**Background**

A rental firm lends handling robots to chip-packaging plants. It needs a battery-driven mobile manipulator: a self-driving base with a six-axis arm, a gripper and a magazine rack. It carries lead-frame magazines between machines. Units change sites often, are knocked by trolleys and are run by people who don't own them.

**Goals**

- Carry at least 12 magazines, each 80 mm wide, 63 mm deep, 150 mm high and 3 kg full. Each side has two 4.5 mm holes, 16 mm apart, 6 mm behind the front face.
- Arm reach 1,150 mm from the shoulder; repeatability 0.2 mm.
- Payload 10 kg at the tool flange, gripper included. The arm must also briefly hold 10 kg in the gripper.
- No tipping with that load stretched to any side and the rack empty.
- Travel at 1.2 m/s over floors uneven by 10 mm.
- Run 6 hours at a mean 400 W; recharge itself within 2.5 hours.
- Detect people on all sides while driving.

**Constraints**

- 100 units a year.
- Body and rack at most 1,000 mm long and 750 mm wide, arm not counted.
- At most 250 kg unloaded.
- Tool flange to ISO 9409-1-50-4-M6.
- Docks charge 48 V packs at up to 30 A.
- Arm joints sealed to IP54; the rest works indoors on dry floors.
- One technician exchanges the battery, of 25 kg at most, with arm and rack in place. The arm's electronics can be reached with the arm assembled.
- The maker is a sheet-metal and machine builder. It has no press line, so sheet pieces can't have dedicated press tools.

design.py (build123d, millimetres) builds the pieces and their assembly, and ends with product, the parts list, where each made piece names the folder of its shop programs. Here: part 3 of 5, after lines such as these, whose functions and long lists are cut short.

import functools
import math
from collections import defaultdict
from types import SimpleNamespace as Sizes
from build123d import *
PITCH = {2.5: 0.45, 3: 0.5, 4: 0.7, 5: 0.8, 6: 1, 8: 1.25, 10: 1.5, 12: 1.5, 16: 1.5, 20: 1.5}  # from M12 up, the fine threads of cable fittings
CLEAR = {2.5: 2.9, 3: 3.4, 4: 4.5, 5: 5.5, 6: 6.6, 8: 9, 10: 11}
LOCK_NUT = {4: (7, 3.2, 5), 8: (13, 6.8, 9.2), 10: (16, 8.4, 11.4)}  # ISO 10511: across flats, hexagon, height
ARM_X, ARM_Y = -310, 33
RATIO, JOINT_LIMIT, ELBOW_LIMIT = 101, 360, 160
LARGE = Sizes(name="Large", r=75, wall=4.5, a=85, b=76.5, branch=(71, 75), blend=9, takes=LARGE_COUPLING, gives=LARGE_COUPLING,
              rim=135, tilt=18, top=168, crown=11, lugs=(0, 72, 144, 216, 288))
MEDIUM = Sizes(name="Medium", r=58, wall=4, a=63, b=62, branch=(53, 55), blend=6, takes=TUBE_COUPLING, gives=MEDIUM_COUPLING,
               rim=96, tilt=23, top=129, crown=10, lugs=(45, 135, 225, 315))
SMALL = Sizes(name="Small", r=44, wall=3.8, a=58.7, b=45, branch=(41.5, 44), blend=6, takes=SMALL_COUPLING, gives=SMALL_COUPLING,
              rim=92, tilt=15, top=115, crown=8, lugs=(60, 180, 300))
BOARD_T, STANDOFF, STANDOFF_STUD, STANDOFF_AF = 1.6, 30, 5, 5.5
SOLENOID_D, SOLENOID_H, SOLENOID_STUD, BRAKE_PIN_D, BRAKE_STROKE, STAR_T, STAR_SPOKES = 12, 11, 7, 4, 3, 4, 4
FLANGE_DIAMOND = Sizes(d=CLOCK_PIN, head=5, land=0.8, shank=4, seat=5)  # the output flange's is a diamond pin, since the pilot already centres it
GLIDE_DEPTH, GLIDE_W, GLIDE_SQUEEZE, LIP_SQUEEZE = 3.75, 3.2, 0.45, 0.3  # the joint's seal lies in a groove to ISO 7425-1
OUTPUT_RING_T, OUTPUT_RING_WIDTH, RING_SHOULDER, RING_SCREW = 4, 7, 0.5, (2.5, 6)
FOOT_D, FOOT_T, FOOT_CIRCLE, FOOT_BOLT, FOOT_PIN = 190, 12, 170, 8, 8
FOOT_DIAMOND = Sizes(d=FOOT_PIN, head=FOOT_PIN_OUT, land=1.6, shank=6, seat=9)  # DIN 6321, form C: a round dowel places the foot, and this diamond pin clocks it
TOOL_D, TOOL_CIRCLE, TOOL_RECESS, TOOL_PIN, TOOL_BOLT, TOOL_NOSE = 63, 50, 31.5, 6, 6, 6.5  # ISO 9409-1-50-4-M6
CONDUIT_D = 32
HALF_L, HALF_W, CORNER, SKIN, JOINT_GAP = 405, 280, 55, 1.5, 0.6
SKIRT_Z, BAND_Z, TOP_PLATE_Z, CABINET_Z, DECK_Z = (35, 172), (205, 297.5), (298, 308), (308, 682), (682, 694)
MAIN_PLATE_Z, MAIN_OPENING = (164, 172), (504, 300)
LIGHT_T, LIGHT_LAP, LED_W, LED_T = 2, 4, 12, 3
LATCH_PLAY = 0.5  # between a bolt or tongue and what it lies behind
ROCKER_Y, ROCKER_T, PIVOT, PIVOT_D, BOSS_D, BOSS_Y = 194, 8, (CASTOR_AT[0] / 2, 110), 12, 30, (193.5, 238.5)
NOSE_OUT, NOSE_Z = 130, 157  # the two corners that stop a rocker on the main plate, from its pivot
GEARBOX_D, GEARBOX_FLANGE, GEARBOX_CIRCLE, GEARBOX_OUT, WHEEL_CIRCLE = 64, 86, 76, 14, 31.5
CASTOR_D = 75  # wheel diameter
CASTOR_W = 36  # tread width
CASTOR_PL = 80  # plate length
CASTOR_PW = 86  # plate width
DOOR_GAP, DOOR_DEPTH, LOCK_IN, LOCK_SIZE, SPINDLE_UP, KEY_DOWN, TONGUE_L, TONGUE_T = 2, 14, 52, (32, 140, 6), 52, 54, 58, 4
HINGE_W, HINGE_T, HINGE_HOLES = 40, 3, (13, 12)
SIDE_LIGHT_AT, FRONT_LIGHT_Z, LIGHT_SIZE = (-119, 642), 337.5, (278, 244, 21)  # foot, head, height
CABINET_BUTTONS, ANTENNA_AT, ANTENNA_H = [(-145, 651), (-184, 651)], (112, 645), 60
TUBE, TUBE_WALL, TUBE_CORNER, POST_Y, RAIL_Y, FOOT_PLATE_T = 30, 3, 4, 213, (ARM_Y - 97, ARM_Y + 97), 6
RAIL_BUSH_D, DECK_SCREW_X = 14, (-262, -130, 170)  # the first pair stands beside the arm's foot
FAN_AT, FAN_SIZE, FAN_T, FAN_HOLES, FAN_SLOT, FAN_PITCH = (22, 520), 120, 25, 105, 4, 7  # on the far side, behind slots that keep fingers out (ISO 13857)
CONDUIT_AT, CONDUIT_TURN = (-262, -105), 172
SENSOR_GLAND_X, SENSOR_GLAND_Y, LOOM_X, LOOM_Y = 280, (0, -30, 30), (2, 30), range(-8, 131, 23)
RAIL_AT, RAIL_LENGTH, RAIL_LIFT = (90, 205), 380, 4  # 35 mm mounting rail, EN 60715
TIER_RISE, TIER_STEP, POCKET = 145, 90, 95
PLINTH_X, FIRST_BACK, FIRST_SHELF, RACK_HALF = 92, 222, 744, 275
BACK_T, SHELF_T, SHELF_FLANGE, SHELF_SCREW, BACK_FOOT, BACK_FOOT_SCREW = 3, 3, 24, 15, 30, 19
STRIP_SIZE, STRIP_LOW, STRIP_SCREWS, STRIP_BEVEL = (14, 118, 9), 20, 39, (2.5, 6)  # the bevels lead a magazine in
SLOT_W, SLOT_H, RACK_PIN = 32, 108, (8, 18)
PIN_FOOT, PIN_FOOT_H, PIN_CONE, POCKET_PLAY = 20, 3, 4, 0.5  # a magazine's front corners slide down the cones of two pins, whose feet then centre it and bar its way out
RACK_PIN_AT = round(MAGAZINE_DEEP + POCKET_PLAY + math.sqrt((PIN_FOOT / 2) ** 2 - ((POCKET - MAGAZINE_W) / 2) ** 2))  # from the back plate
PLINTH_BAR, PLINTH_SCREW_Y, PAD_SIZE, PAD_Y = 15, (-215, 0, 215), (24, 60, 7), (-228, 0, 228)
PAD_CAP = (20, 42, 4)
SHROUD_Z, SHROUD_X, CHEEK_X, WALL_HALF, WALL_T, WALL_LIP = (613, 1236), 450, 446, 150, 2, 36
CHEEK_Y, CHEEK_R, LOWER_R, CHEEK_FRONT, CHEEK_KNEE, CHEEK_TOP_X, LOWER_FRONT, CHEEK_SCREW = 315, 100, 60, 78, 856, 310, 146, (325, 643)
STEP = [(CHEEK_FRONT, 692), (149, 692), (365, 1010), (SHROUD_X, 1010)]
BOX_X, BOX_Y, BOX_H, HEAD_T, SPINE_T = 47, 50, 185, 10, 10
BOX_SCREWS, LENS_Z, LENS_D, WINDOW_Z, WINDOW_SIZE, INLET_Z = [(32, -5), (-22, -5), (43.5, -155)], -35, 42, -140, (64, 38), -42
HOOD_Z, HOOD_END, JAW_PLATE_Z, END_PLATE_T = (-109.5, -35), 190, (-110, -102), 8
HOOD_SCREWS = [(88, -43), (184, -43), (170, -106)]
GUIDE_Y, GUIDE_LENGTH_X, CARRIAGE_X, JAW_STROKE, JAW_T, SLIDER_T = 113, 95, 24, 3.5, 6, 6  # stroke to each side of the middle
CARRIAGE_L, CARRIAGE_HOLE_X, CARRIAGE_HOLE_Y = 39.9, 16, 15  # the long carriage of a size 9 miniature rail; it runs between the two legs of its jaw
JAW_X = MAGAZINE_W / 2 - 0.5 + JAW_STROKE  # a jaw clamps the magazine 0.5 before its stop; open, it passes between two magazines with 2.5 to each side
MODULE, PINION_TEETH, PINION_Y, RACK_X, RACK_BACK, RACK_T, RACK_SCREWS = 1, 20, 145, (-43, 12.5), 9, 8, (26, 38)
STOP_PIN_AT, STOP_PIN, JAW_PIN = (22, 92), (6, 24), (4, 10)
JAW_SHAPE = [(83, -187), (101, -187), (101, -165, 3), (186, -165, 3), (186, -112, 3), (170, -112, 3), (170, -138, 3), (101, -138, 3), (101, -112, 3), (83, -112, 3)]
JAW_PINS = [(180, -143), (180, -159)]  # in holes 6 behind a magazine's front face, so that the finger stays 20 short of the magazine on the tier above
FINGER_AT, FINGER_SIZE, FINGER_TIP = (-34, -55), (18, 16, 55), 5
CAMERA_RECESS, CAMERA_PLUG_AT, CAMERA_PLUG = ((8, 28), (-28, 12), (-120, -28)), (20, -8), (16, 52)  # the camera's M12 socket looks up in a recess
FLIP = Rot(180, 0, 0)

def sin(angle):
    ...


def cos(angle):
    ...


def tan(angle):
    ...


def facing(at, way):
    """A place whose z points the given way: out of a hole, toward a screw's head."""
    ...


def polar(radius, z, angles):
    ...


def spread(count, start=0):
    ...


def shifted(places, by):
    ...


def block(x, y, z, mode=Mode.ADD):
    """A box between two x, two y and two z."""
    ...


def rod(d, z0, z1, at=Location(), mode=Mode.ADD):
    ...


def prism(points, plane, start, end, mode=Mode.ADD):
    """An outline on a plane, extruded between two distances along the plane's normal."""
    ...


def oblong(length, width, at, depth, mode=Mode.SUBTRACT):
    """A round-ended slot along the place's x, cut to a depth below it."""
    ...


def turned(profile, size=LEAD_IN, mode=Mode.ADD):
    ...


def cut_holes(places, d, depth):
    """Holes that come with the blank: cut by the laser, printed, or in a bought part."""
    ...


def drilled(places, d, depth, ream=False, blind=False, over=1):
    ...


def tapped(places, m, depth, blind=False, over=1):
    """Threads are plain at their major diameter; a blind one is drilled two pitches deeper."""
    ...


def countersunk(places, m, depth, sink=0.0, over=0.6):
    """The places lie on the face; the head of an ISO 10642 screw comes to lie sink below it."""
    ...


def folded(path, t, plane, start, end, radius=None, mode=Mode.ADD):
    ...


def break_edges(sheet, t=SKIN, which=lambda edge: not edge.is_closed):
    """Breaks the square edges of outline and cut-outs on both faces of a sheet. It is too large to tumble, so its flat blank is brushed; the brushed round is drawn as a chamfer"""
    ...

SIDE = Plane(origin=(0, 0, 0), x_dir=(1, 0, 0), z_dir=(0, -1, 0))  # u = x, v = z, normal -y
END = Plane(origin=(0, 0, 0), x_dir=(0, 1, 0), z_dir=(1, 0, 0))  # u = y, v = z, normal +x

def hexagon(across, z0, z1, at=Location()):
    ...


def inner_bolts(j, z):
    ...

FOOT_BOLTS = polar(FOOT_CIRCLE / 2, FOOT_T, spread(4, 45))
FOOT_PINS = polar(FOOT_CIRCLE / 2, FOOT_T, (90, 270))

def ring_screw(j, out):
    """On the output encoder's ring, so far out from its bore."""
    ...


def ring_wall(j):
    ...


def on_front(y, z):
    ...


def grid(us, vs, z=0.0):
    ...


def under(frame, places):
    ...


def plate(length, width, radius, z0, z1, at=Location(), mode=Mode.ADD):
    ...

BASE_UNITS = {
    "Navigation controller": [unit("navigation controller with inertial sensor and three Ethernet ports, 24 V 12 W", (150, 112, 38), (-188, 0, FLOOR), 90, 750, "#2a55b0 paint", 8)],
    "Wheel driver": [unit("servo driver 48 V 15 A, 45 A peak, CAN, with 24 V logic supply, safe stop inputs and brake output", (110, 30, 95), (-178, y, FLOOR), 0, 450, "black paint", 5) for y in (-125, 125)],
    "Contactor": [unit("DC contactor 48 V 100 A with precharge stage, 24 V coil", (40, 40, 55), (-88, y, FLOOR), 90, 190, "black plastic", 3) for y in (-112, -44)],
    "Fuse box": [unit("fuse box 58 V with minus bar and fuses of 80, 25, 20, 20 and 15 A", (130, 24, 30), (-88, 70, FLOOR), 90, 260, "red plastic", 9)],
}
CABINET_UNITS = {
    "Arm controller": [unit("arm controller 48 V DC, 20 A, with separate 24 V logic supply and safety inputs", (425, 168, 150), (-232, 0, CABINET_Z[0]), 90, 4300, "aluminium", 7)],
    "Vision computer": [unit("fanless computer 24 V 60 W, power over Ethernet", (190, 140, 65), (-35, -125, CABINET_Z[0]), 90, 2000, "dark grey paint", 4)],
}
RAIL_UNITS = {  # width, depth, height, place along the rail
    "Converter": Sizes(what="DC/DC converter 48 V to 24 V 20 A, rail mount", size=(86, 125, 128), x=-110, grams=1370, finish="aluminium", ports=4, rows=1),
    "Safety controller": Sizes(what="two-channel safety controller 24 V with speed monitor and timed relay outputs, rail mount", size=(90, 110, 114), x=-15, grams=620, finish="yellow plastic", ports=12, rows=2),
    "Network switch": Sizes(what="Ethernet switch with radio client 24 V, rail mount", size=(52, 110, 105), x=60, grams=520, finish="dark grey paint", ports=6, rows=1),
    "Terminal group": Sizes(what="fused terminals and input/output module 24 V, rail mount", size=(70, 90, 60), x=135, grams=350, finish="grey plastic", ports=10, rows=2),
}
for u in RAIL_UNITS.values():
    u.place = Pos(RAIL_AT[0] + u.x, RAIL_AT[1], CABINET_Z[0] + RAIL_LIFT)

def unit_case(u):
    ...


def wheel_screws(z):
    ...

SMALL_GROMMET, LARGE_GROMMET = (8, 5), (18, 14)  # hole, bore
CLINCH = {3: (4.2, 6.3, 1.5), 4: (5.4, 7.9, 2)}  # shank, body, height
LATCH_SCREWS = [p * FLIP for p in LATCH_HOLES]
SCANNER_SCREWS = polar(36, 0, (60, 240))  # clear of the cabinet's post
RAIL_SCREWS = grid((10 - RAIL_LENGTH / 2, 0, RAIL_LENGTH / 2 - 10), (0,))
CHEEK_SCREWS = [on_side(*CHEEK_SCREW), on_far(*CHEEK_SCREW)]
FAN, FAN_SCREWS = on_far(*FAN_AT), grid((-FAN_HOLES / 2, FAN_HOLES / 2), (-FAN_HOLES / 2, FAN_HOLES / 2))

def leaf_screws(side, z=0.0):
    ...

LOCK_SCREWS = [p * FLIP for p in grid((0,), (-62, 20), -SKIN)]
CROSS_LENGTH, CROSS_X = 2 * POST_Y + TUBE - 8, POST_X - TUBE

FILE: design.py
def make_door_striker():
    """Origin on the shell's outer face at the opening's edge; the door shuts on its lip, and the lock's tongue turns in behind."""
    with BuildPart() as part:
        folded([(12, -DOOR_DEPTH), (0, -DOOR_DEPTH), (0, -SKIN), (-14.5, -SKIN)], SKIN, SIDE, -30, 30)
    return part.part


def make_hinge_leaf(fixed):
    """A 40 x 40 butt hinge; its pin, along y, belongs to the fixed leaf."""
    side, half, knuckle = (1 if fixed else -1), HINGE_W / 2, Pos(0, 0, HINGE_T) * Rot(-90, 0, 0)
    with BuildPart() as part:
        block((side * (HINGE_T + 0.2), side * half), (-half, half), (0, HINGE_T))
        for span in [(-half, -8.1), (8.1, half)] if fixed else [(-8, 8)]:
            rod(2 * HINGE_T - 0.1, *span, knuckle)
            block((0, side * (HINGE_T + 1)), span, (0.2, HINGE_T))
        rod(3 if fixed else 3.1, -half, half, knuckle, Mode.ADD if fixed else Mode.SUBTRACT)
        countersunk(leaf_screws(side, HINGE_T), 3, HINGE_T)
    return part.part


SPINDLE = Pos(0, SPINDLE_UP, 0)
TONGUE_Z = -DOOR_DEPTH - SKIN - LATCH_PLAY


def make_lock_case():
    with BuildPart() as part:
        plate(*LOCK_SIZE[:2], 1.5, 0, LOCK_SIZE[2])
        rod(20, TONGUE_Z + 0.1, 0, SPINDLE)
        rod(10.1, TONGUE_Z, LOCK_SIZE[2], SPINDLE, Mode.SUBTRACT)
        cut_holes(shifted(LOCK_SCREWS, -SKIN), 4, LOCK_SIZE[2] - 0.8)
    return part.part


def make_lock_cylinder():
    with BuildPart() as part:
        plate(18, 20, 1, LOCK_SIZE[2], LOCK_SIZE[2] + 3, Pos(0, 17 - KEY_DOWN, 0))
        rod(18, LOCK_SIZE[2], LOCK_SIZE[2] + 5, Pos(0, -KEY_DOWN, 0))
    return part.part


def make_lock_keys():
    """One key in the cylinder, with the spare on its ring."""
    z = LOCK_SIZE[2] + 5
    with BuildPart() as part:
        block((-1, 1), (-KEY_DOWN - 4, 4 - KEY_DOWN), (z, z + 6))
        rod(20, -1, 1, Pos(0, -KEY_DOWN, z + 14) * Rot(0, 90, 0))
        with Locations(Pos(0, -KEY_DOWN - 14, z + 18)):
            Torus(8, 0.8)
        prism([(-9, -KEY_DOWN - 21, 3), (-9, -KEY_DOWN - 33), (-3, -KEY_DOWN - 42), (-3, -KEY_DOWN - 66), (1, -KEY_DOWN - 68), (3, -KEY_DOWN - 42), (9, -KEY_DOWN - 33), (9, -KEY_DOWN - 21, 3)], Plane.XY, z + 17, z + 19)
    return part.part


def make_lock_handle():
    with BuildPart() as part:
        plate(20, 90, 8, LOCK_SIZE[2] + 0.1, LOCK_SIZE[2] + 7, SPINDLE * Pos(0, -33, 0))
        rod(10, TONGUE_Z, LOCK_SIZE[2] + 1, SPINDLE)
        plate(7, 7, 0.5, TONGUE_Z - TONGUE_T, TONGUE_Z, SPINDLE)
        rod(4, TONGUE_Z - TONGUE_T, TONGUE_Z + 7, SPINDLE, Mode.SUBTRACT)
    return part.part


def make_lock_tongue():
    with BuildPart() as part:
        plate(TONGUE_L + 2, 18, 7, TONGUE_Z - TONGUE_T, TONGUE_Z, Pos(9 - TONGUE_L / 2, 0, 0))
        plate(7.05, 7.05, 0.5, TONGUE_Z - TONGUE_T, TONGUE_Z, mode=Mode.SUBTRACT)
    return part.part


def make_strip_diffuser():
    with BuildPart() as part:
        plate(LIGHT_SIZE[0] + 2 * LIGHT_LAP, LIGHT_SIZE[2] + 2 * LIGHT_LAP, 2, -SKIN - LIGHT_T, -SKIN)
    return part.part


def make_strip_lamp():
    with BuildPart() as part:
        plate(LIGHT_SIZE[1], LED_W, 1, -SKIN - LIGHT_T - LED_T, -SKIN - LIGHT_T)
    return part.part


def make_antenna():
    with BuildPart() as part:
        turned([(0, -12), (8, -12), (8, 0), (29, 0), (29, 10), (26, 18), (18.5, 24), (17.5, ANTENNA_H - 20), (14, ANTENNA_H - 11), (1.5, ANTENNA_H), (0, ANTENNA_H)])
    return part.part


def make_fan():
    """Frame and rotor in one"""
    with BuildPart() as part:
        plate(FAN_SIZE, FAN_SIZE, 6, -FAN_T, 0)
        rod(FAN_SIZE - 4, -FAN_T, 0, mode=Mode.SUBTRACT)
        rod(44, -FAN_T + 2, 0)
        for a in spread(7):
            with Locations(Rot(0, 0, a) * Pos(38, 0, -FAN_T / 2 - 2) * Rot(30, 0, 0)):
                Box(36, 28, 1.5)
        for a in (0, 90):
            plate(FAN_SIZE - 2, 5, 1, -3, 0, Rot(0, 0, a))
        cut_holes(FAN_SCREWS, CLEAR[4], FAN_T)
    return part.part

def make_mounting_rail():
    with BuildPart() as part:
        folded([(-17.5, 6.5), (-13.5, 6.5), (-13.5, 0), (13.5, 0), (13.5, 6.5), (17.5, 6.5)], 1, END, -RAIL_LENGTH / 2, RAIL_LENGTH / 2, 0.5)
        cut_holes(shifted(RAIL_SCREWS, 1), CLEAR[4], 1)
    return part.part


def make_rail_unit(u):
    """Its foot clips round the rail's two lips."""
    with BuildPart() as part:
        unit_case(u)
        block((-u.size[0], u.size[0]), (-16.9, 16.9), (-1, 3), Mode.SUBTRACT)
        block((-u.size[0], u.size[0]), (-17.5, 17.5), (6.5 - RAIL_LIFT, 7.5 - RAIL_LIFT), Mode.SUBTRACT)
    return part.part


ARM_FRAME = Pos(ARM_X, ARM_Y, DECK_Z[1])
DECK_DOWEL, DECK_DIAMOND = under(ARM_FRAME, shifted(FOOT_PINS, -FOOT_T))
DECK_SCREWS = grid((-CROSS_X, CROSS_X, *DECK_SCREW_X), RAIL_Y, DECK_Z[1])
DECK_GLANDS = [p * FLIP for p in [Pos(ARM_X, ARM_Y, DECK_Z[0]), *grid((SENSOR_GLAND_X,), SENSOR_GLAND_Y, DECK_Z[0])]]
CONDUIT_FRAME = Pos(*CONDUIT_AT, DECK_Z[1]) * Rot(0, 0, CONDUIT_TURN)
BACK_X, SHELF_Z = [FIRST_BACK + k * TIER_STEP for k in range(3)], [FIRST_SHELF + k * TIER_RISE for k in range(4)]
BAR_X = PLINTH_X + SHELF_T + PLINTH_BAR / 2
BAR_SCREW_Y, FOOT_SCREW_Y, FITTING_THREAD = (-180, 180), (-230, 40, 230), 20


def back_foot_screws(k, z):
    return grid((BACK_X[k] + BACK_FOOT_SCREW,), FOOT_SCREW_Y, z)


def make_deck_plate():
    t = DECK_Z[1] - DECK_Z[0]
    with BuildPart() as part:
        plate(2 * HALF_L, 2 * HALF_W, CORNER, *DECK_Z)
        tapped(DECK_GLANDS, 12, t)
        countersunk(DECK_SCREWS, 8, t)
        tapped(under(ARM_FRAME, shifted(FOOT_BOLTS, -FOOT_T)), FOOT_BOLT, t)
        drilled([DECK_DOWEL], FOOT_PIN - 0.02, t, ream=True)
        drilled([DECK_DIAMOND], FOOT_DIAMOND.shank - 0.02, t, ream=True)
        tapped([CONDUIT_FRAME], FITTING_THREAD, t)
        tapped(back_foot_screws(0, DECK_Z[1]) + back_foot_screws(1, DECK_Z[1]) + grid((BAR_X,), BAR_SCREW_Y, DECK_Z[1]), 5, t)
        break_edges(part, t)
    return part.part


ELBOW_H, ELBOW_REACH = 19, 22
ELBOW_MOUTH = Pos(0, 0, ELBOW_H) * Rot(0, 72, 0)


def make_conduit_elbow():
    """M20 stud down; the conduit leaves along x."""
    with BuildPart() as part:
        rod(FITTING_THREAD, -9, 0)
        rod(30, 0, ELBOW_H)
        with Locations((0, 0, ELBOW_H)):
            Sphere(17.5)
        rod(36, 2, ELBOW_REACH, ELBOW_MOUTH)
        rod(14, -9, ELBOW_H, mode=Mode.SUBTRACT)
        rod(20, -7, 8, ELBOW_MOUTH, Mode.SUBTRACT)
        rod(CONDUIT_D + 0.4, 8, ELBOW_REACH, ELBOW_MOUTH, Mode.SUBTRACT)
    return part.part


# ================================================================ rack
STRIP_Y = [(k - 2.5) * POCKET for k in range(6)]
POCKET_Y = [(k - 2) * POCKET for k in range(5)]
FRONT_SCREW_Y, REAR_SCREW_Y, LIP_SCREW_Y = (8 - RACK_HALF, -POCKET, POCKET, RACK_HALF - 8), (-200, 30, 200), (WALL_LIP - 10 - WALL_HALF, WALL_HALF - WALL_LIP + 10)
LIP_SCREW_Z = SHELF_Z[3] - SHELF_SCREW
LIP_TOP_Y, LIP_TOP_Z, LIP_HOLE_Z = (12 - WALL_HALF, WALL_HALF - 12), SHROUD_Z[1] - 8, SHROUD_Z[1] - 28
SENSOR_BACK, SENSOR_SCREW_Y = 42, (-215, 215)


def toward_front(x, ys, z):
    return [on_front(y, z) * Pos(0, 0, -HALF_L - x) for y in ys]


def toward_rear(x, ys, z):
    return [facing((x, y, z), (1, 0, 0)) for y in ys]


def strip_frames(k):
    return toward_front(BACK_X[k], STRIP_Y, SHELF_Z[k] + STRIP_LOW + STRIP_SIZE[1] / 2)


def strip_screws(z):
    return grid((0,), (-STRIP_SCREWS, STRIP_SCREWS), z)


def shelf_frame(k):
    """On the shelf's top face, at the back plate."""
    return Pos(BACK_X[k], 0, SHELF_Z[k])


def shelf_depth(k):
    return BACK_X[k] - (BACK_X[k - 1] + BACK_T if k else PLINTH_X)


def shelf_pins():
    return grid((-RACK_PIN_AT,), STRIP_Y)


def pad_frames():
    return grid((PAD_SIZE[0] / 2 + 8 - shelf_depth(0),), PAD_Y)


PAD_SCREWS = grid((0,), (-13, 13))


def shelf_nuts(k):
    """On the inner faces of the flanges, which the back plates are screwed to."""
    return toward_front(-SHELF_T, REAR_SCREW_Y, -SHELF_SCREW) + toward_rear(SHELF_T - shelf_depth(k), FRONT_SCREW_Y if k else (), -SHELF_SCREW)


def pad_nuts():
    return [p * FLIP for pad in pad_frames() for p in under(pad, shifted(PAD_SCREWS, -SHELF_T))]


def shelf(k):
    depth, front = shelf_depth(k), SHELF_FLANGE if k else FIRST_SHELF - DECK_Z[1] - 0.5
    with BuildPart() as part:
        folded([(0, -SHELF_FLANGE), (0, 0), (-depth, 0), (-depth, -front)], SHELF_T, SIDE, -RACK_HALF, RACK_HALF)
        cut_holes(grid((-SENSOR_BACK,), POCKET_Y), 9, SHELF_T)
        countersunk(grid((-SENSOR_BACK,), SENSOR_SCREW_Y), 3, SHELF_T)
        drilled(shelf_pins(), CLEAR[3], SHELF_T)
        drilled([p * Pos(0, 0, -SHELF_T) * FLIP for p in shelf_nuts(k)], CLINCH[4][0], SHELF_T)
        if k == 0:
            cut_holes(toward_front(-depth, PLINTH_SCREW_Y, DECK_Z[1] + PLINTH_BAR / 2 - FIRST_SHELF), CLEAR[3], SHELF_T)
            drilled([p * Pos(0, 0, -SHELF_T) * FLIP for p in pad_nuts()], CLINCH[3][0], SHELF_T)
        break_edges(part, SHELF_T)
    return part.part


def make_plinth():
    return shelf(0)


def make_shelf():
    return shelf(1)


def make_plinth_bar():
    half = PLINTH_BAR / 2
    with BuildPart() as part:
        block((-half, half), (-240, 240), (0, PLINTH_BAR))
        drilled(grid((0,), BAR_SCREW_Y, PLINTH_BAR), CLEAR[5], PLINTH_BAR)
        tapped(toward_front(-half, PLINTH_SCREW_Y, half), 3, PLINTH_BAR)
    return part.part


def sensor_lead(k):
    """Where a sensor's lead passes a back plate"""
    return toward_front(BACK_X[k], SENSOR_GLAND_Y[::2], SHELF_Z[k] - SHELF_FLANGE - 8)[k]


def back_plate(k):
    """The magazines stand against it, so the screws along its top lie flush."""
    x, top = BACK_X[k], SHELF_Z[k + 1]
    with BuildPart() as part:
        if k < 2:
            folded([(x, top), (x, DECK_Z[1]), (x + BACK_FOOT, DECK_Z[1])], BACK_T, SIDE, -RACK_HALF, RACK_HALF)
            cut_holes(back_foot_screws(k, DECK_Z[1] + BACK_T), CLEAR[5], BACK_T)
            countersunk(toward_front(x, FRONT_SCREW_Y, top - SHELF_SCREW), 4, BACK_T)
            for place in toward_front(x - 1, (-POCKET, POCKET), SHELF_Z[k] + 6 + SLOT_H / 2):
                oblong(SLOT_H, SLOT_W, place * Rot(0, 0, 90), BACK_T + 2)
            cut_holes([sensor_lead(k)], SMALL_GROMMET[0], BACK_T)
        else:
            block((x, x + BACK_T), (-RACK_HALF, RACK_HALF), (SHELF_Z[k] - SHELF_FLANGE, top))
            cut_holes(toward_front(x, FRONT_SCREW_Y[::3], LIP_SCREW_Z), CLEAR[4], BACK_T)
            countersunk(toward_front(x, LIP_SCREW_Y, LIP_SCREW_Z), 4, BACK_T)
        cut_holes(toward_front(x, REAR_SCREW_Y, SHELF_Z[k] - SHELF_SCREW), CLEAR[4], BACK_T)
        tapped([p for frame in strip_frames(k) for p in under(frame, strip_screws(0))], 3, BACK_T)
        break_edges(part, BACK_T)
    return part.part


def make_lower_back_plate():
    return back_plate(0)


def make_middle_back_plate():
    return back_plate(1)


def make_upper_back_plate():
    return back_plate(2)


def strip_section():
    half, t, (inset, depth) = STRIP_SIZE[0] / 2, STRIP_SIZE[2], STRIP_BEVEL
    return [(-half, 0), (half, 0), (half, t - depth), (half - inset, t), (inset - half, t), (-half, t - depth)]


def make_guide_strip():
    with BuildPart() as part:
        prism(strip_section(), SIDE, -STRIP_SIZE[1] / 2, STRIP_SIZE[1] / 2)
        countersunk(strip_screws(STRIP_SIZE[2]), 3, STRIP_SIZE[2])
    return part.part


def make_rack_pin():
    r, high = RACK_PIN[0] / 2, RACK_PIN[1]
    with BuildPart() as part:
        turned([(0, 0), (PIN_FOOT / 2, 0, 0), (PIN_FOOT / 2, PIN_FOOT_H), (r, PIN_FOOT_H + PIN_CONE), (r, high - r), (r / 2, high), (0, high)], 0.3)
        tapped([FLIP], 3, 7, blind=True)
    return part.part


def make_rest_pad():
    with BuildPart() as part:
        plate(*PAD_SIZE[:2], 3, 0, PAD_SIZE[2])
        drilled(shifted(PAD_SCREWS, PAD_SIZE[2]), CLEAR[3], PAD_SIZE[2])
    return part.part


def make_rest_cap():
    with BuildPart() as part:
        plate(*PAD_CAP[:2], 2, 0, PAD_CAP[2])
        countersunk(shifted(PAD_SCREWS, PAD_CAP[2]), 3, PAD_CAP[2])
    return part.part


def make_pocket_sensor():
    """Five reflex sensors in one bar, whose eyes look up through the shelf; origin under the shelf."""
    with BuildPart() as part:
        plate(16, 450, 2, -12, 0)
        for y in POCKET_Y:
            rod(8, 0, SHELF_T - 0.5, Pos(0, y, 0))
        cut_holes(grid((0,), SENSOR_SCREW_Y), 3, 8)
    return part.part


def make_rear_wall():
    x, lip = BACK_X[2] + BACK_T, WALL_HALF - WALL_LIP
    with BuildPart() as part:
        folded([(x, -lip), (x, -WALL_HALF), (SHROUD_X, -WALL_HALF), (SHROUD_X, WALL_HALF), (x, WALL_HALF), (x, lip)], WALL_T, Plane.XY, *SHROUD_Z)
        folded([(SHROUD_X, SHROUD_Z[1] - 20), (SHROUD_X, SHROUD_Z[1] + 2 * WALL_T), (x, SHROUD_Z[1] + 2 * WALL_T)], WALL_T, SIDE, 4 * WALL_T - WALL_HALF, WALL_HALF - 4 * WALL_T)  # clear of the side bends
        cut_holes(toward_front(x, LIP_SCREW_Y, LIP_SCREW_Z) + toward_front(x, LIP_TOP_Y, LIP_TOP_Z), CLINCH[4][0], WALL_T)
        cut_holes(toward_front(x, LIP_TOP_Y, LIP_HOLE_Z), CLEAR[4], WALL_T)
        drilled([p for frame in strip_frames(2)[1::3] for p in under(frame, strip_screws(-BACK_T))], CLEAR[4], WALL_T)  # clear of the strips' screws
        break_edges(part, 0)  # at its corners too
    return part.part


def cheek_path(side, y):
    return [(CHEEK_FRONT, side * y), (CHEEK_X, side * y), (CHEEK_X, side * WALL_HALF)][::-side]


def cheek(side):
    with BuildPart() as part:
        folded(cheek_path(side, CHEEK_Y), SKIN, Plane.XY, STEP[0][1], SHROUD_Z[1], CHEEK_R - SKIN)
        prism([(*STEP[0], 3), STEP[1], STEP[2], STEP[3], (SHROUD_X, SHROUD_Z[1]), (CHEEK_TOP_X, SHROUD_Z[1], 12), (CHEEK_FRONT, CHEEK_KNEE, 25)], SIDE, -CHEEK_Y - 1, CHEEK_Y + 1, Mode.INTERSECT)
        break_edges(part)
    return part.part


def lower_cheek(side):
    tongue = STEP[0][1] - 12
    with BuildPart() as part:
        folded(cheek_path(side, HALF_W + SKIN), SKIN, Plane.XY, SHROUD_Z[0], STEP[2][1], LOWER_R - SKIN)
        prism([(CHEEK_FRONT, tongue), (LOWER_FRONT, tongue, 30), (LOWER_FRONT, SHROUD_Z[0], 3), (SHROUD_X, SHROUD_Z[0]), STEP[3], (*STEP[2], SKIN), (*STEP[1], 2 * SKIN), STEP[0]], SIDE, -CHEEK_Y, CHEEK_Y, Mode.INTERSECT)
        cut_holes([CHEEK_SCREWS[side > 0] * Pos(0, 0, SKIN)], CLEAR[4], SKIN)
        break_edges(part)
    return part.part


def cheek_step(side):
    """The ledge between the two layers of a cheek."""
    with BuildPart() as part:
        folded([*STEP[:3], (CHEEK_X - 28, STEP[3][1])], SKIN, SIDE, -CHEEK_Y, CHEEK_Y)
        prism([(0, 0), (0, side * (CHEEK_Y - SKIN - 0.15)), (CHEEK_X - SKIN - 0.15, side * (CHEEK_Y - SKIN - 0.15), CHEEK_R - SKIN - 0.15), (CHEEK_X - SKIN - 0.15, 0)], Plane.XY, 0, SHROUD_Z[1], Mode.INTERSECT)
        prism([(0, 0), (0, side * (HALF_W + 0.15)), (CHEEK_X - SKIN, side * (HALF_W + 0.15), LOWER_R - SKIN), (CHEEK_X - SKIN, 0)], Plane.XY, 0, SHROUD_Z[1], Mode.SUBTRACT)
    return part.part


def make_near_cheek():
    return cheek(-1)


def make_far_cheek():
    return cheek(1)


def make_near_lower_cheek():
    return lower_cheek(-1)


def make_far_lower_cheek():
    return lower_cheek(1)


def make_near_cheek_step():
    return cheek_step(-1)


def make_far_cheek_step():
    return cheek_step(1)


# ================================================================ gripper
IN_X, IN_Y = BOX_X - SKIN, BOX_Y - SKIN
SPINE_Y, HOOD_TOP = IN_Y - SPINE_T, HOOD_Z[1] - SKIN
END_Y = HOOD_END - 2 - END_PLATE_T
HEAD_SCREWS = grid((-34, -12, 12, 34), (IN_Y - SPINE_T / 2 - 0.5,))
HEAD_BOLTS = [p * FLIP for p in polar(TOOL_CIRCLE / 2, -HEAD_T, spread(4, 45))]
CAMERA_SCREWS = [facing((x, IN_Y, z), (0, 1, 0)) for x in (-20, 20) for z in (-24, -150)]
SPINE_SCREWS = [facing((x, SPINE_Y, sum(JAW_PLATE_Z) / 2), (0, -1, 0)) for x in range(-36, 37, 18)]
END_PLATE_SCREWS = [p * FLIP for p in grid((-25, 25), (END_Y + END_PLATE_T / 2,), JAW_PLATE_Z[0])]
GRIP_MOTOR_SCREWS = [Pos(0, PINION_Y, 0) * p * FLIP for p in polar(13, JAW_PLATE_Z[0], (0, 180))]
GUIDE_SCREW_X = range(-40, 41, 20)
FINGER_SCREWS = [facing((FINGER_AT[0] + u, END_Y, FINGER_AT[1]), (0, -1, 0)) for u in (-4.5, 4.5)]
SLIDER_Z = JAW_PLATE_Z[0] - 10  # under the carriages
GRIP_LEAD = (35, -62)
PITCH_R = MODULE * PINION_TEETH / 2
GRIP_TURN = round(math.degrees(2 * JAW_STROKE / PITCH_R) - 0.05, 1)
INLET = Plane(origin=(BOX_X, -8, INLET_Z), x_dir=(0, -sin(20), cos(20)), z_dir=(1, 0, 0)).location


def flank_screws(spots, x):
    return [facing((side * x, y, z), (side, 0, 0)) for side in (-1, 1) for y, z in spots]


def make_gripper_head():
    with BuildPart() as part:
        plate(2 * IN_X, 2 * IN_Y, 2.5, -HEAD_T, 0)
        countersunk(HEAD_BOLTS, TOOL_BOLT, HEAD_T)
        countersunk(HEAD_SCREWS, 4, HEAD_T)
        drilled([Pos(TOOL_CIRCLE / 2, 0, 0)], TOOL_PIN - 0.02, HEAD_T, ream=True)
        tapped(flank_screws(BOX_SCREWS[:2], IN_X), 3, 6, blind=True)
    return part.part


def make_gripper_spine():
    with BuildPart() as part:
        block((-IN_X, IN_X), (SPINE_Y, IN_Y), (-BOX_H, -HEAD_T))
        drilled([facing((GRIP_LEAD[0], IN_Y, GRIP_LEAD[1]), (0, 1, 0))], 10, SPINE_T)
        tapped(shifted(HEAD_SCREWS, -HEAD_T), 4, 11, blind=True)
        countersunk(CAMERA_SCREWS + SPINE_SCREWS, 4, SPINE_T)
        tapped(flank_screws(BOX_SCREWS[2:], IN_X), 3, 6, blind=True)
    return part.part


def make_gripper_cover():
    with BuildPart() as part:
        folded([(-BOX_X, IN_Y), (-BOX_X, -BOX_Y), (BOX_X, -BOX_Y), (BOX_X, IN_Y)], SKIN, Plane.XY, -BOX_H, 0)
        cut_holes([facing((0, -BOX_Y, LENS_Z), (0, -1, 0))], LENS_D, SKIN)
        oblong(*WINDOW_SIZE, Plane(origin=(0, -BOX_Y - 1, WINDOW_Z), x_dir=(0, 0, 1), z_dir=(0, -1, 0)).location, SKIN + 2)
        cut_holes(flank_screws(BOX_SCREWS, BOX_X), CLEAR[3], SKIN)
        cut_holes([INLET], FITTING_THREAD + 0.4, SKIN)
    return part.part


CAMERA_X, CAMERA_FRONT, PLUG_THREAD = 28, -45, 8
CAMERA_SOCKET = Pos(*CAMERA_PLUG_AT, CAMERA_RECESS[2][0])


def make_camera():
    with BuildPart() as part:
        block((-CAMERA_X, CAMERA_X), (CAMERA_FRONT, SPINE_Y), (4 - BOX_H, -HEAD_T - 1))
        fillet(part.edges().filter_by(Axis.Z), 3)
        block(*CAMERA_RECESS, Mode.SUBTRACT)
        cut_holes([CAMERA_SOCKET], 12, PLUG_THREAD + 1)
        cut_holes(shifted(CAMERA_SCREWS, -SPINE_T), 4, 8)
    return part.part


def make_camera_plug():
    """M12, X-coded, IEC 61076-2-109. It is wired on once the cable is through the elbow, and plugged in before the cover slides on."""
    r, length = CAMERA_PLUG[0] / 2, CAMERA_PLUG[1]
    with BuildPart() as part:
        turned([(0, -PLUG_THREAD), (6, -PLUG_THREAD), (6, 0), (r, 0), (r, length - 12), (r - 3, length), (0, length)])
    return part.part


def make_camera_lens():
    with BuildPart() as part:
        rod(LENS_D - 8, 0, 3, facing((0, CAMERA_FRONT, LENS_Z), (0, -1, 0)))
    return part.part


def make_camera_window():
    with BuildPart() as part:
        oblong(WINDOW_SIZE[0] - 4, WINDOW_SIZE[1] - 4, Plane(origin=(0, CAMERA_FRONT - 3, WINDOW_Z), x_dir=(0, 0, 1), z_dir=(0, -1, 0)).location, 3, Mode.ADD)
    return part.part


def make_jaw_plate():
    t = JAW_PLATE_Z[1] - JAW_PLATE_Z[0]
    with BuildPart() as part:
        block((-IN_X, IN_X), (IN_Y, END_Y + END_PLATE_T), JAW_PLATE_Z)
        drilled([Pos(0, PINION_Y, JAW_PLATE_Z[1])], 12, t, ream=True)
        countersunk(GRIP_MOTOR_SCREWS, 3, t)
        countersunk(END_PLATE_SCREWS, 3, t)
        tapped(shifted(SPINE_SCREWS, -SPINE_T), 4, 11, blind=True)
        tapped(grid(GUIDE_SCREW_X, (GUIDE_Y,), JAW_PLATE_Z[1]), 3, t)
        drilled(grid((-STOP_PIN_AT[0], STOP_PIN_AT[0]), STOP_PIN_AT[1:], JAW_PLATE_Z[1]), STOP_PIN[0] - 0.02, t, ream=True)
        tapped(flank_screws(HOOD_SCREWS[2:], IN_X), 3, 6, blind=True)
    return part.part


def make_jaw_end_plate():
    with BuildPart() as part:
        prism([(-IN_X, JAW_PLATE_Z[1]), (IN_X, JAW_PLATE_Z[1]), (IN_X, HOOD_TOP - 0.2, 2.5), (-IN_X, HOOD_TOP - 0.2, 2.5)], SIDE, -END_Y - END_PLATE_T, -END_Y)
        tapped(shifted(END_PLATE_SCREWS, JAW_PLATE_Z[0] - JAW_PLATE_Z[1]), 3, 9, blind=True)
        tapped(flank_screws(HOOD_SCREWS[1:2], IN_X), 3, 6, blind=True)
        drilled(FINGER_SCREWS, CLEAR[3], END_PLATE_T)
    return part.part


def make_hold_down_finger():
    w, h, length = FINGER_SIZE
    with BuildPart() as part:
        prism([(0, -h / 2), (length, -h / 2), (length, FINGER_TIP - h / 2), (h, h / 2), (0, h / 2)], END, -w / 2, w / 2)
        tapped([facing((u, 0, 0), (0, -1, 0)) for u in (-4.5, 4.5)], 3, 9, blind=True)
    return part.part


def make_jaw_hood():
    with BuildPart() as part:
        folded([(BOX_X, HOOD_Z[0]), (BOX_X, HOOD_Z[1]), (-BOX_X, HOOD_Z[1]), (-BOX_X, HOOD_Z[0])], SKIN, SIDE, -HOOD_END, -IN_Y - JOINT_GAP)
        cut_holes(flank_screws(HOOD_SCREWS, BOX_X), CLEAR[3], SKIN)
    return part.part


def make_hood_spacer():
    with BuildPart() as part:
        hexagon(STANDOFF_AF, -IN_X, IN_X)
        cut_holes([Pos(0, 0, IN_X), Pos(0, 0, -IN_X) * FLIP], 3, 8)
    return part.part


def make_grip_motor():
    """Origin on its mounting face, with the shaft toward -z."""
    with BuildPart() as part:
        turned([(3.03, -4), (5.98, -4), (5.98, 0), (16, 0), (16, 30), (14, 30), (14, 58), (0, 58), (0, 10), (3.03, 10)], 0.3)
        cut_holes([p * FLIP for p in polar(13, 0, (0, 180))], 3, 5)
    return part.part


PINION_HUB, SHAFT_FLAT = 8, 2.5


def make_grip_motor_shaft():
    with BuildPart() as part:
        rod(5.97, SLIDER_Z - PINION_HUB - JAW_PLATE_Z[1], 9.95)
        block((SHAFT_FLAT, 4), (-4, 4), (-40, -10), Mode.SUBTRACT)
    return part.part


def gear_outline(teeth, backlash):
    """Involute teeth of 20 degrees, one of them on x."""
    pitch = MODULE * teeth / 2
    base, tip, root = pitch * cos(20), pitch + MODULE, pitch - 1.25 * MODULE
    involute = lambda r: math.degrees(math.tan(math.acos(base / r)) - math.acos(base / r))
    half = lambda r: 90 / teeth - math.degrees(backlash / 2 / pitch) + involute(pitch) - involute(max(r, base))
    with BuildSketch() as sketch:
        with BuildLine():
            for a in spread(teeth):
                at = lambda r, angle: (r * cos(a + angle), r * sin(a + angle))
                middle = (base + tip) / 2
                Line(at(root, -half(base)), at(base, -half(base)))
                ThreePointArc(*[at(r, -half(r)) for r in (base, middle, tip)])
                ThreePointArc(at(tip, -half(tip)), at(tip, 0), at(tip, half(tip)))
                ThreePointArc(*[at(r, half(r)) for r in (tip, middle, base)])
                Line(at(base, half(base)), at(root, half(base)))
                ThreePointArc(at(root, half(base)), at(root, 180 / teeth), at(root, 360 / teeth - half(base)))
        make_face()
    return sketch.sketch


BACKLASH = 0.08
SET_SCREW = Pos(7.5, 0, -PINION_HUB / 2) * Rot(0, 90, 0)


def make_pinion():
    with BuildPart() as part:
        turned([(3, -PINION_HUB), (7.5, -PINION_HUB), (7.5, 0), (PITCH_R + MODULE, 0, 0), (PITCH_R + MODULE, RACK_T, 0), (3, RACK_T)], 0.3)
        with BuildSketch() as gaps:
            Circle(PITCH_R + 2 * MODULE)
            add(gear_outline(PINION_TEETH, BACKLASH), mode=Mode.SUBTRACT)
        extrude(amount=RACK_T, mode=Mode.SUBTRACT)
        tapped([SET_SCREW], 4, 5.4)
    return part.part


RACK_PITCHES = range(-4, 4)  # where its tooth gaps stand
RACK_GAPS = ((RACK_PITCHES[0] - 0.5) * math.pi * MODULE, (RACK_PITCHES[-1] + 0.5) * math.pi * MODULE)


def make_rack():
    """Its pitch line is the x axis, and the teeth point to +y. Its free end stays short of the other jaw's slider."""
    step = math.pi * MODULE
    half = lambda y: step / 4 + BACKLASH / 2 + y * tan(20)
    with BuildPart() as part:
        block(RACK_X, (-RACK_BACK, MODULE), (0, RACK_T))
        for k in RACK_PITCHES:
            prism([(k * step + side * half(y), y) for side, y in ((-1, -1.25 * MODULE), (1, -1.25 * MODULE), (1, 1.1 * MODULE), (-1, 1.1 * MODULE))], Plane.XY, 0, RACK_T, Mode.SUBTRACT)
        tapped(grid([-x for x in RACK_SCREWS], (-5,), RACK_T), 3, RACK_T)
    return part.part


def make_jaw_rail():
    """Miniature profile rail, size 9; it hangs from z = 0."""
    with BuildPart() as part:
        block((-GUIDE_LENGTH_X / 2, GUIDE_LENGTH_X / 2), (-4.5, 4.5), (-6.5, 0))
        for side in (-1, 1):
            block((-GUIDE_LENGTH_X, GUIDE_LENGTH_X), (side * 3.7, side * 5), (-5.2, -3.8), Mode.SUBTRACT)
        holes = [p * FLIP for p in grid(GUIDE_SCREW_X, (0,), -6.5)]
        cut_holes(holes, 6, 3.5)
        cut_holes(holes, CLEAR[3], 6.5)
    return part.part


CARRIAGE_HOLES = grid((-CARRIAGE_HOLE_X / 2, CARRIAGE_HOLE_X / 2), (-CARRIAGE_HOLE_Y / 2, CARRIAGE_HOLE_Y / 2))
CARRIAGE_SCREWS = [p * FLIP for p in shifted(CARRIAGE_HOLES, -10)]


def make_jaw_carriage():
    ends = (-CARRIAGE_L / 2, CARRIAGE_L / 2)
    with BuildPart() as part:
        block(ends, (-10, 10), (-10, -2))
        block((-CARRIAGE_L, CARRIAGE_L), (-4.53, 4.53), (-6.55, 0), Mode.SUBTRACT)
        for side in (-1, 1):
            block(ends, (side * 3.73, side * 5), (-5.17, -3.83))
        cut_holes(CARRIAGE_SCREWS, 3, 3)
    return part.part


JAW_SCREW_Y, SPACER_T = (92, 178), 1.5  # the washers leave the screws 2.5 of the carriages' 3 mm of thread
RACK_SCREW_Y = (PINION_Y - PITCH_R - 5, PINION_Y + PITCH_R + 5)


def make_jaw_slider():
    """Joins carriage, rack and jaw; the other jaw's is the same, turned over. The slot's ends stop the stroke."""
    inner, arm, back, neck = CARRIAGE_X - 14, RACK_SCREWS[0] - 5, STOP_PIN_AT[1] - 9, GUIDE_Y + 11
    with BuildPart() as part:
        prism([(inner, back, 2), (JAW_X, back), (JAW_X, JAW_SCREW_Y[1] + 6), (arm, JAW_SCREW_Y[1] + 6, 2), (arm, neck, 2), (inner, neck, 2)], Plane.XY, -SLIDER_T / 2, SLIDER_T / 2)
        oblong(2 * JAW_STROKE + STOP_PIN[0], STOP_PIN[0] + 1, Pos(*STOP_PIN_AT, SLIDER_T / 2), SLIDER_T)
        drilled(under(Pos(CARRIAGE_X, GUIDE_Y, SLIDER_T / 2), CARRIAGE_HOLES) + grid(RACK_SCREWS, RACK_SCREW_Y, SLIDER_T / 2), CLEAR[3], SLIDER_T)
        tapped([facing((JAW_X, y, 0), (1, 0, 0)) for y in JAW_SCREW_Y], 3, 7, blind=True)
    return part.part


def make_jaw():
    """Countersunk on both faces, so that it serves either side; its pins carry the magazine by holes in its sides."""
    with BuildPart() as part:
        prism(JAW_SHAPE, END, 0, JAW_T)
        countersunk([facing((x, y, SLIDER_Z - SLIDER_T / 2), (way, 0, 0)) for x, way in ((JAW_T, 1), (0, -1)) for y in JAW_SCREW_Y], 3, JAW_T)
        drilled([facing((JAW_T, y, z), (1, 0, 0)) for y, z in JAW_PINS], JAW_PIN[0] - 0.02, JAW_T, ream=True)
    return part.part


# ================================================================ pieces, and how they go together
ALUMINIUM, SHEET_ALUMINIUM, STEEL, SHEET_STEEL = "aluminium 6061-T6", "aluminium 5052-H32", "mild steel S235", "steel DC01"
WHITE, DARK, BLUE, BRIGHT = "#e4e5e8 paint", "#4a4d50 paint", "#6aa5d2 plastic", "aluminium"
PIECES, PLACES, BODIES = {}, defaultdict(list), defaultdict(list, chassis=[])
JOINS, JOINTS, STOPS, COUPLES, DRIVES, CABLES, ORDER = ([] for _ in range(7))
OPEN_STEPS, NAMED = [ORDER], {}
X, Y, Z = Vector(1, 0, 0), Vector(0, 1, 0), Vector(0, 0, 1)


def numbers(vector):
    return [round(v, 5) + 0.0 for v in vector]


def way_of(place, axis=Z):
    return (place * Pos(axis)).position - place.position


def made(material, finish, *names, **more):
    for name in names:
        PIECES[name] = {"folder": name.lower().replace(" ", "_"), "material": material, "finish": finish, **more}


def bought(name, what, material, finish, grams, **more):
    PIECES[name] = {"bought": what, "material": material, "finish": finish, "grams": grams, **more}


def threads(places, d, depth, male=False, pitch=None):
    return [{"male": male, "d": d, "pitch": pitch or PITCH[d], "from": numbers(p.position), "to": numbers((p * Pos(0, 0, -depth)).position)} for p in places]


def copy(name, place, body="chassis"):
    PLACES[name].append(place)
    BODIES[body].append(f"{name}-{len(PLACES[name])}")
    return BODIES[body][-1]


def step(names, way, travel, **more):
    OPEN_STEPS[-1].append({"put": names, **({"from": numbers(way), "travel": travel} if way is not None else {}), **more})
    return names


def put(name, place=Location(), body="chassis", way=None, travel=60, join=None, **more):
    """One copy and its step; join: the kind of join, then the copies that it is joined to."""
    step([new := copy(name, place, body)], way, travel, **more)
    JOINS.extend([new, other, join[0]] for other in (join or ())[1:])
    return new


def put_unit(parts, place, way, travel=60):
    """The parts of a bought unit, as (piece, body), in one step."""
    return step([copy(name, place, body) for name, body in parts], way, travel)


def put_along(name, places, body="chassis", travel=30, join=None, side=1):
    """Copies that each come in along their own z; those that come the same way share a step."""
    ways = defaultdict(list)
    for place in places:
        ways[tuple(numbers(way_of(place) * side))].append(new := copy(name, place, body))
        JOINS.extend([new, other, join[0]] for other in (join or ())[1:])
    return [name for way, names in ways.items() for name in step(names, way, travel)]


def screws(kind, m, length, places, body="chassis", travel=0, path=None, black=False):
    name = f"{kind} screw M{m}x{length}"
    standard = {"Cap": "ISO4762", "Button": "ISO7380", "Countersunk": "ISO10642"}[kind]
    PIECES[name] = {"bought": f"{standard} M{m}x{length}", "finish": "stainless steel" if kind == "Countersunk" and not black else "blackened steel"}
    if path:
        return step([copy(name, place, body) for place in places], None, 0, path=path)
    return put_along(name, places, body, travel or length + 10)


class aside:
    """What is put inside this block is built as a group first, which then comes in from way."""

    def __init__(self, name, way, travel):
        self.name, self.way, self.travel = name, way, travel

    def __enter__(self):
        OPEN_STEPS.append([])

    def __exit__(self, *error):
        steps = OPEN_STEPS.pop()
        OPEN_STEPS[-1].append({"group": self.name, "steps": steps})
        step(["@" + self.name], self.way, self.travel)


def hinge(name, on, moves, place, axis=Z, **more):
    JOINTS.append({"name": name, "type": "hinge", "on": on, "moves": moves, "at": numbers(place.position), "axis": numbers(way_of(place, axis)), **more})


def copies(name, shape):
    return [place * shape for place in PLACES[name]]

def list_pieces():
    made(STEEL, WHITE, "Main plate", "Front tub", "Rear tub", "Core wall", "Core end", "Castor seat", "Skirt hanger", "Band bracket", "Cabinet post", "Cross rail", "Long rail", "Post foot",
         "Pivot lug", "Rail bush", "Top plate")
    made(STEEL, "black paint", "Rocker", "Castor pad", "Pivot boss")
    made(SHEET_STEEL, WHITE, "Front skirt", "Rear skirt", "Side skirt", "Front band", "Rear band", "Band filler", "Scanner cover", "Hatch", "Hatch recess", "Isolator recess", "Cabinet shell", "Stop cup",
         "Side door", "Front door", "Door striker", "Rear wall", "Near cheek", "Far cheek", "Near lower cheek", "Far lower cheek", "Near cheek step", "Far cheek step")
    made(ALUMINIUM, WHITE, "Deck plate", "Jaw")
    made(SHEET_ALUMINIUM, WHITE, "Plinth", "Shelf", "Gripper cover", "Jaw hood")
    made(SHEET_ALUMINIUM, "black paint", "Control panel")
    made("stainless steel 304", "stainless steel", "Lower back plate", "Middle back plate", "Upper back plate")
    made("acetal (POM)", "white plastic", "Guide strip", "Rest cap")
    made("acetal (POM)", "black plastic", "Rest pad")
    made("acrylic", "#c8ffe6 plastic", "Corner diffuser", "Strip diffuser")
    made(ALUMINIUM, BRIGHT, "Plinth bar", "Rack pin", "Foot", "Tool flange", "Tube flange", "Upper tube", "Forearm tube", "Gripper head", "Gripper spine", "Jaw plate", "Jaw end plate", "Hold down finger")
    made(ALUMINIUM, "black anodised aluminium", "Jaw slider")
    made("steel C45", "blackened steel", "Pinion", "Rack")
    made("aluminium A356", DARK, "Elbow counterpart")
    made("acetal (POM)", "white plastic", "Upper clamp", "Upper clamp back", "Forearm clamp", "Forearm clamp back", "Conduit saddle")
    made("rubber NBR", "#26282a rubber", "Large band", "Medium band", "Small band", "Tube band", "Forearm band")
    made("wear steel 450 HB", "blackened steel", "Large brake star", "Small brake star")
    made("FR4", "green", "Large drive board", "Small drive board")
    for j in (LARGE, MEDIUM, SMALL):
        n, g = j.name, j.grams
        made("aluminium A356", DARK, f"{n} housing")
        made("PC-ABS", BLUE, f"{n} cap")
        made("foam", "black rubber", f"{n} cap gasket")  # closed-cell EPDM
        made(ALUMINIUM, BRIGHT, f"{n} output flange", f"{n} motor carrier", f"{n} end shield", f"{n} cable tube")
        made("steel C45", "bright steel", f"{n} motor shaft")
        reducer = f"strain wave reducer, silk-hat unit {j.size} with crossed roller bearing, {RATIO} to 1, {j.peak} N m"
        bought(f"{n} bearing outer", reducer, "bearing steel", "bright steel", g.outer)
        bought(f"{n} bearing inner", reducer, "bearing steel", "bright steel", g.inner, threads=threads(inner_bolts(j, j.spline_top), j.bolt, j.bearing_w - 3))
        bought(f"{n} circular spline", reducer, "cast iron", "grey steel", g.spline)
        bought(f"{n} flexspline", reducer, "alloy steel", "bright steel", g.flex)
        bought(f"{n} wave generator", reducer, "bearing steel", "bright steel", g.wave)
        motor = f"frameless torque motor {j.motor} x {j.stack}, 48 V, {j.torque} N m"
        bought(f"{n} stator", motor, "laminated silicon steel and copper", "copper", g.stator)
        bought(f"{n} rotor", motor, "steel ring with neodymium magnets", "nickel", g.rotor)
        bought(f"{n} joint seal", f"rotary glide seal of PTFE on an O-ring, bore {j.bore}, groove {j.bore - 2 * GLIDE_DEPTH:g} x {GLIDE_W}", "rubber NBR and PTFE", "black rubber", round(j.bore / 24))
        bought(f"{j.board.name} shaft seal", "rotary shaft seal {} x {} x {}, type G, nbr".format(*j.lip_seal), "rubber", "black rubber", j.lip_seal[0] / 10)
        bought(f"{j.board.name} tail bush", "wrapped composite bush {} x {} x {}".format(*j.tail_bush), "mild steel strip with sintered bronze and PTFE lining", "tin-plated steel", j.tail_bush[0] / 4)
        for ring in ("inner", "outer"):
            PIECES[f"Bearing {j.ball_name} {ring}"] = {"bought": f"BEARING {j.ball_name}"}
        bought(f"{n} slip ring", f"tolerance ring {j.clip.d} x {STAR_T}, slips at {j.slip} N m", "spring steel", "bright steel", 0.5)
        bought(f"{j.board.name} circlip", f"shaft circlip DIN 471 {j.clip.d} x {j.clip.t}", "spring steel", "blackened steel", j.clip.d / 15, flexible=True)
        bought(f"{j.board.name} motor encoder ring", f"magnetic encoder ring, incremental, bore {j.ball[0]}", "steel with magnetic rubber", "dark grey plastic", j.ball[0] - 7)
        bought(f"{j.board.name} output encoder ring", f"magnetic encoder ring on a hub, absolute 19 bit, bore {j.tube[0] - 2 * RING_SHOULDER:g}", "steel with magnetic rubber", "dark grey plastic", j.board.hole - 4,
               threads=threads([ring_screw(j, ring_wall(j))], RING_SCREW[0], ring_wall(j)))
    bought("Motor encoder reader", "magnetic encoder read head 3.3 V", "plastic", "black plastic", 4)
    bought("Output encoder reader", "absolute encoder read head 3.3 V, surface mount", "plastic", "black plastic", 1)
    solenoid = "tubular brake solenoid 12 V 2 W with spring-returned pin"
    bought("Brake solenoid", solenoid, "steel", "zinc steel", 11, threads=threads([Location()], 6, SOLENOID_STUD, True))
    bought("Brake pin", solenoid, "hardened steel", "bright steel", 1)
    bought("Lead bush", "insulating cable bush 4 x 5 x 6", "PA6", "white plastic", 0.1)
    bought("Large lead bush", "insulating cable bush 7 x 8 x 8", "PA6", "white plastic", 0.15)
    bought("Board standoff", "hexagon standoff M3 x 30, male and female", "brass", "brass", 6, threads=threads([Location()], 3, STANDOFF_STUD, True) + threads([Pos(0, 0, STANDOFF)], 3, 8))
    bought("Tool socket", "M8 panel socket, 8 pins, 12 V 0.6 A", "brass", "nickel", 8, threads=threads([Location()], 8, 9, True))
    for name, what in {"Foot dowel": "ISO2338 8x20", "Tool dowel": "ISO2338 6x16", "Stop pin": "ISO2338 6x24", "Jaw pin": "ISO2338 4x10", "Carrier dowel": "ISO2338 3x16",
                       "Foot washer": "ISO7089 M8", "Gland M12": "GLAND M12", "Gland M16": "GLAND M16",
                       **{f"Lock nut M{m}": f"ISO10511 M{m}" for m in LOCK_NUT}, "Clinch nut M3": "CLINCH M3", "Clinch nut M4": "CLINCH M4", "Set screw": "ISO4026 M4x5"}.items():
        PIECES[name] = {"bought": what}
    bought("Foot diamond pin", "diamond locating pin DIN 6321 C, head {d} x {head}, shank {shank} x {seat}".format(**vars(FOOT_DIAMOND)), "hardened steel", "bright steel", 4.5)
    bought("Flange dowel", "diamond locating pin, head {d} x {head}, shank {shank} x {seat}".format(**vars(FLANGE_DIAMOND)), "hardened steel", "bright steel", 0.7)
    bought("Ring set screw", "set screw M{} x {} with nylon tip".format(*RING_SCREW), "stainless steel and nylon", "stainless steel", 0.15, threads=threads([Location()], *RING_SCREW, True))
    bought("Sealing screw", "sealing cap screw M3 x 12 with an O-ring in a groove under its head", "stainless steel", "stainless steel", 0.9, threads=threads([Location()], 3, 12, True))
    bought("Carriage washer", "spacer washer 3.2 x 6 x 1.5", "stainless steel", "stainless steel", 0.2)
    bought("Pivot bush", "flanged sintered bush 12 x 18 x 12, flange 24 x 3", "sintered bronze", "bronze", 15)
    bought("Pivot screw", "shoulder screw 12 x 60, M10, ISO 7379, 12.9", "alloy steel", "blackened steel", 76, threads=threads([Location()], 10, 16, True))
    wheel_drive = "servo gear motor 48 V 400 W, 4000 rpm at most, with encoder and brake, planetary gearbox 20 to 1, flange output"
    bought("Wheel gearbox", wheel_drive, "steel", "grey steel", 1150)
    bought("Wheel motor", wheel_drive, "aluminium, copper and steel", "black paint", 1900)
    bought("Wheel gearbox output", wheel_drive, "alloy steel", "bright steel", 250, threads=threads(wheel_screws(GEARBOX_OUT), 5, 10))
    bought("Wheel hub", "drive wheel 150 x 50, polyurethane on aluminium, 250 kg", "aluminium", "aluminium", 650)
    bought("Tyre", "drive wheel 150 x 50, polyurethane on aluminium, 250 kg", "polyurethane", "#3a3a3c plastic", 310)
    for name, material, finish, grams in (("plate", "steel", "zinc steel", 270), ("fork", "steel", "zinc steel", 340), ("wheel", "polyurethane on aluminium", "grey plastic", 210)):
        bought(f"Castor {name}", f"heavy swivel castor, top plate {CASTOR_PL} x {CASTOR_PW}, {CASTOR_D} x {CASTOR_W} polyurethane, 200 kg", material, finish, grams)
    bought("Battery", "lithium iron phosphate battery 48 V 59 Ah with protection, thermistor and a one-way charging socket fused at 40 A", "steel-cased cells", "dark grey paint", 25000)
    for name, kind in (BASE_UNITS | CABINET_UNITS).items():
        bought(name, kind[0].what, "plastic and copper" if "plastic" in kind[0].finish else "aluminium and electronics", kind[0].finish, kind[0].grams)
    for name, u in RAIL_UNITS.items():
        bought(name, u.what, "plastic and electronics", u.finish, u.grams)
    bought("Mounting rail", "mounting rail 35 x 7.5, EN 60715", "galvanised steel", "zinc steel", 125)
    bought("Corner lamp", "flexible LED strip 24 V 2 W", "polyurethane on flexible board", "white plastic", 10)
    bought("Strip lamp", "LED strip 24 V 3 W", "polyurethane on flexible board", "white plastic", 14)
    bought("Bumper", "safety switching edge 15 x 20, self-adhesive, 24 V", "rubber EPDM", "black rubber", 230)
    bought("Bumper clip", "self-adhesive end clip 16 wide", "PA6", "white plastic", 3)
    bought("Charge contact", "charging contact plate 60 V 30 A, two poles", "copper on PA6", "copper", 260)
    bought("Earth strap", "antistatic strap 16 x 70", "conductive rubber", "#1f5a36 rubber", 4)
    bought("Latch case", "slide bolt 32 x 12 with detent", "zinc", "black paint", 18, threads=threads(LATCH_SCREWS, 3, 5.2))
    bought("Latch bolt", PIECES["Latch case"]["bought"], "steel", "blackened steel", 7)
    bought("Scanner", "safety laser scanner 24 V 8 W, 275 degrees, switched fields, scan data over Ethernet", "aluminium and polycarbonate", "black plastic", 900, threads=threads(SCANNER_SCREWS, 5, 12))
    for name, what, finish, grams, d, length in (("Stop button", "emergency stop button 22 mm, two break contacts, 24 V", "yellow plastic", 35, 22, 36), ("Push button", "lit push button 16 mm, 24 V", "stainless steel", 12, 16, 24),
                                                 ("Buzzer", "panel sounder 22 mm, 24 V", "black plastic", 20, 22, 30), ("Isolator", "battery isolator 48 V 100 A with key", "black plastic", 90, 22, 36),
                                                 ("Antenna", "dome antenna 2.4 and 5 GHz, M16 stud", "black plastic", 90, 16, 12), ("Conduit elbow", "elbow fitting for 32 mm conduit, M20", "white plastic", 25, 20, 9)):
        bought(name, what, "plastic" if "plastic" in finish else finish, finish, grams, threads=threads([Location()], d, length, True, 1.5))
    for d in (16, 20, 22):
        bought(f"Panel nut {d}", f"panel nut M{d} x 1.5", "brass", "nickel", 6, threads=threads([Pos(0, 0, 4)], d, 4, pitch=1.5))
    bought("Stop head", PIECES["Stop button"]["bought"], "plastic", "#c0281e plastic", 8)
    bought("Stop plate", "yellow legend plate 54 mm", "plastic", "#e0a818 plastic", 2)
    bought("Isolator key", PIECES["Isolator"]["bought"], "plastic", "#a81e28 plastic", 10)
    for name, (hole, bore), panel in (("Bumper grommet", SMALL_GROMMET, SKIN), ("Charge grommet", LARGE_GROMMET, SKIN), ("Sensor grommet", SMALL_GROMMET, BACK_T)):
        bought(name, f"rubber grommet, {hole} x {bore}, {panel} mm panel", "rubber", "black rubber", hole / 14, flexible=True)
    bought("Fan", "axial fan 120 x 120 x 25, 24 V 4 W, 135 m3/h, closed corners", "PBT", "black plastic", 170)
    bought("Hinge fixed leaf", "butt hinge 40 x 40", "stainless steel", "chrome", 20)
    bought("Hinge door leaf", "butt hinge 40 x 40", "stainless steel", "chrome", 18)
    lock = "cabinet lock with turning handle, detent and keys, 140 x 32"
    bought("Lock case", lock, "zinc", "black paint", 150, threads=threads(shifted(LOCK_SCREWS, -SKIN), 4, LOCK_SIZE[2] - 0.8))
    bought("Lock cylinder", lock, "brass", "chrome", 15)
    bought("Lock keys", lock, "brass", "nickel", 14)
    bought("Lock handle", lock, "zinc", "black paint", 80, threads=threads([SPINDLE * Pos(0, 0, TONGUE_Z - TONGUE_T) * FLIP], 4, TONGUE_T + 7))
    bought("Lock tongue", "lock tongue 50 x 18 x 4, square 7", "steel", "zinc steel", 30)
    bought("Pocket sensor", "reflex sensor bar 24 V, five channels", "plastic", "black plastic", 110, threads=threads(grid((0,), SENSOR_SCREW_Y), 3, 8))
    camera = "3D camera with projector, 15 W, power over Ethernet"
    bought("Camera", camera, "aluminium and electronics", "#1c2f9c paint", 700, threads=threads(shifted(CAMERA_SCREWS, -SPINE_T), 4, 8) + threads([CAMERA_SOCKET], 12, PLUG_THREAD + 1, pitch=1))
    bought("Camera plug", "M12 plug, X-coded, for wiring on", "zinc", "nickel", 35, threads=threads([Location()], 12, PLUG_THREAD, True, 1))
    bought("Camera lens", camera, "glass", "#c9ced4 plastic", 6)
    bought("Camera window", camera, "glass", "black plastic", 12)
    grip_motor = "planetary gear motor 32 mm, 24 V, 1.5 N m, 60 rpm, with encoder, driver and brake"
    bought("Grip motor", grip_motor, "steel", "grey steel", 200, threads=threads([p * FLIP for p in polar(13, 0, (0, 180))], 3, 5))
    bought("Grip motor shaft", grip_motor, "steel", "bright steel", 8)
    bought("Jaw rail", f"miniature profile rail 9, {GUIDE_LENGTH_X} long, with two long carriages, static moments 18 N m", "stainless steel", "bright steel", 36)
    bought("Jaw carriage", PIECES["Jaw rail"]["bought"], "stainless steel", "bright steel", 26, threads=threads(CARRIAGE_SCREWS, 3, 3))
    bought("Hood spacer", "hexagon spacer M3, sold cut to length, 91", "aluminium", "aluminium", 6, threads=threads([Pos(0, 0, IN_X), Pos(0, 0, -IN_X) * FLIP], 3, 8))


SIDES = {-1: "near", 1: "far"}
WHEELS = []


def rocker_swing():
    """The angle, to either side, at which a rocker's nose meets the main plate."""
    rise = NOSE_Z - PIVOT[1]
    return round(math.degrees(math.asin((MAIN_PLATE_Z[0] - PIVOT[1]) / math.hypot(NOSE_OUT, rise)) - math.atan2(rise, NOSE_OUT)), 2)
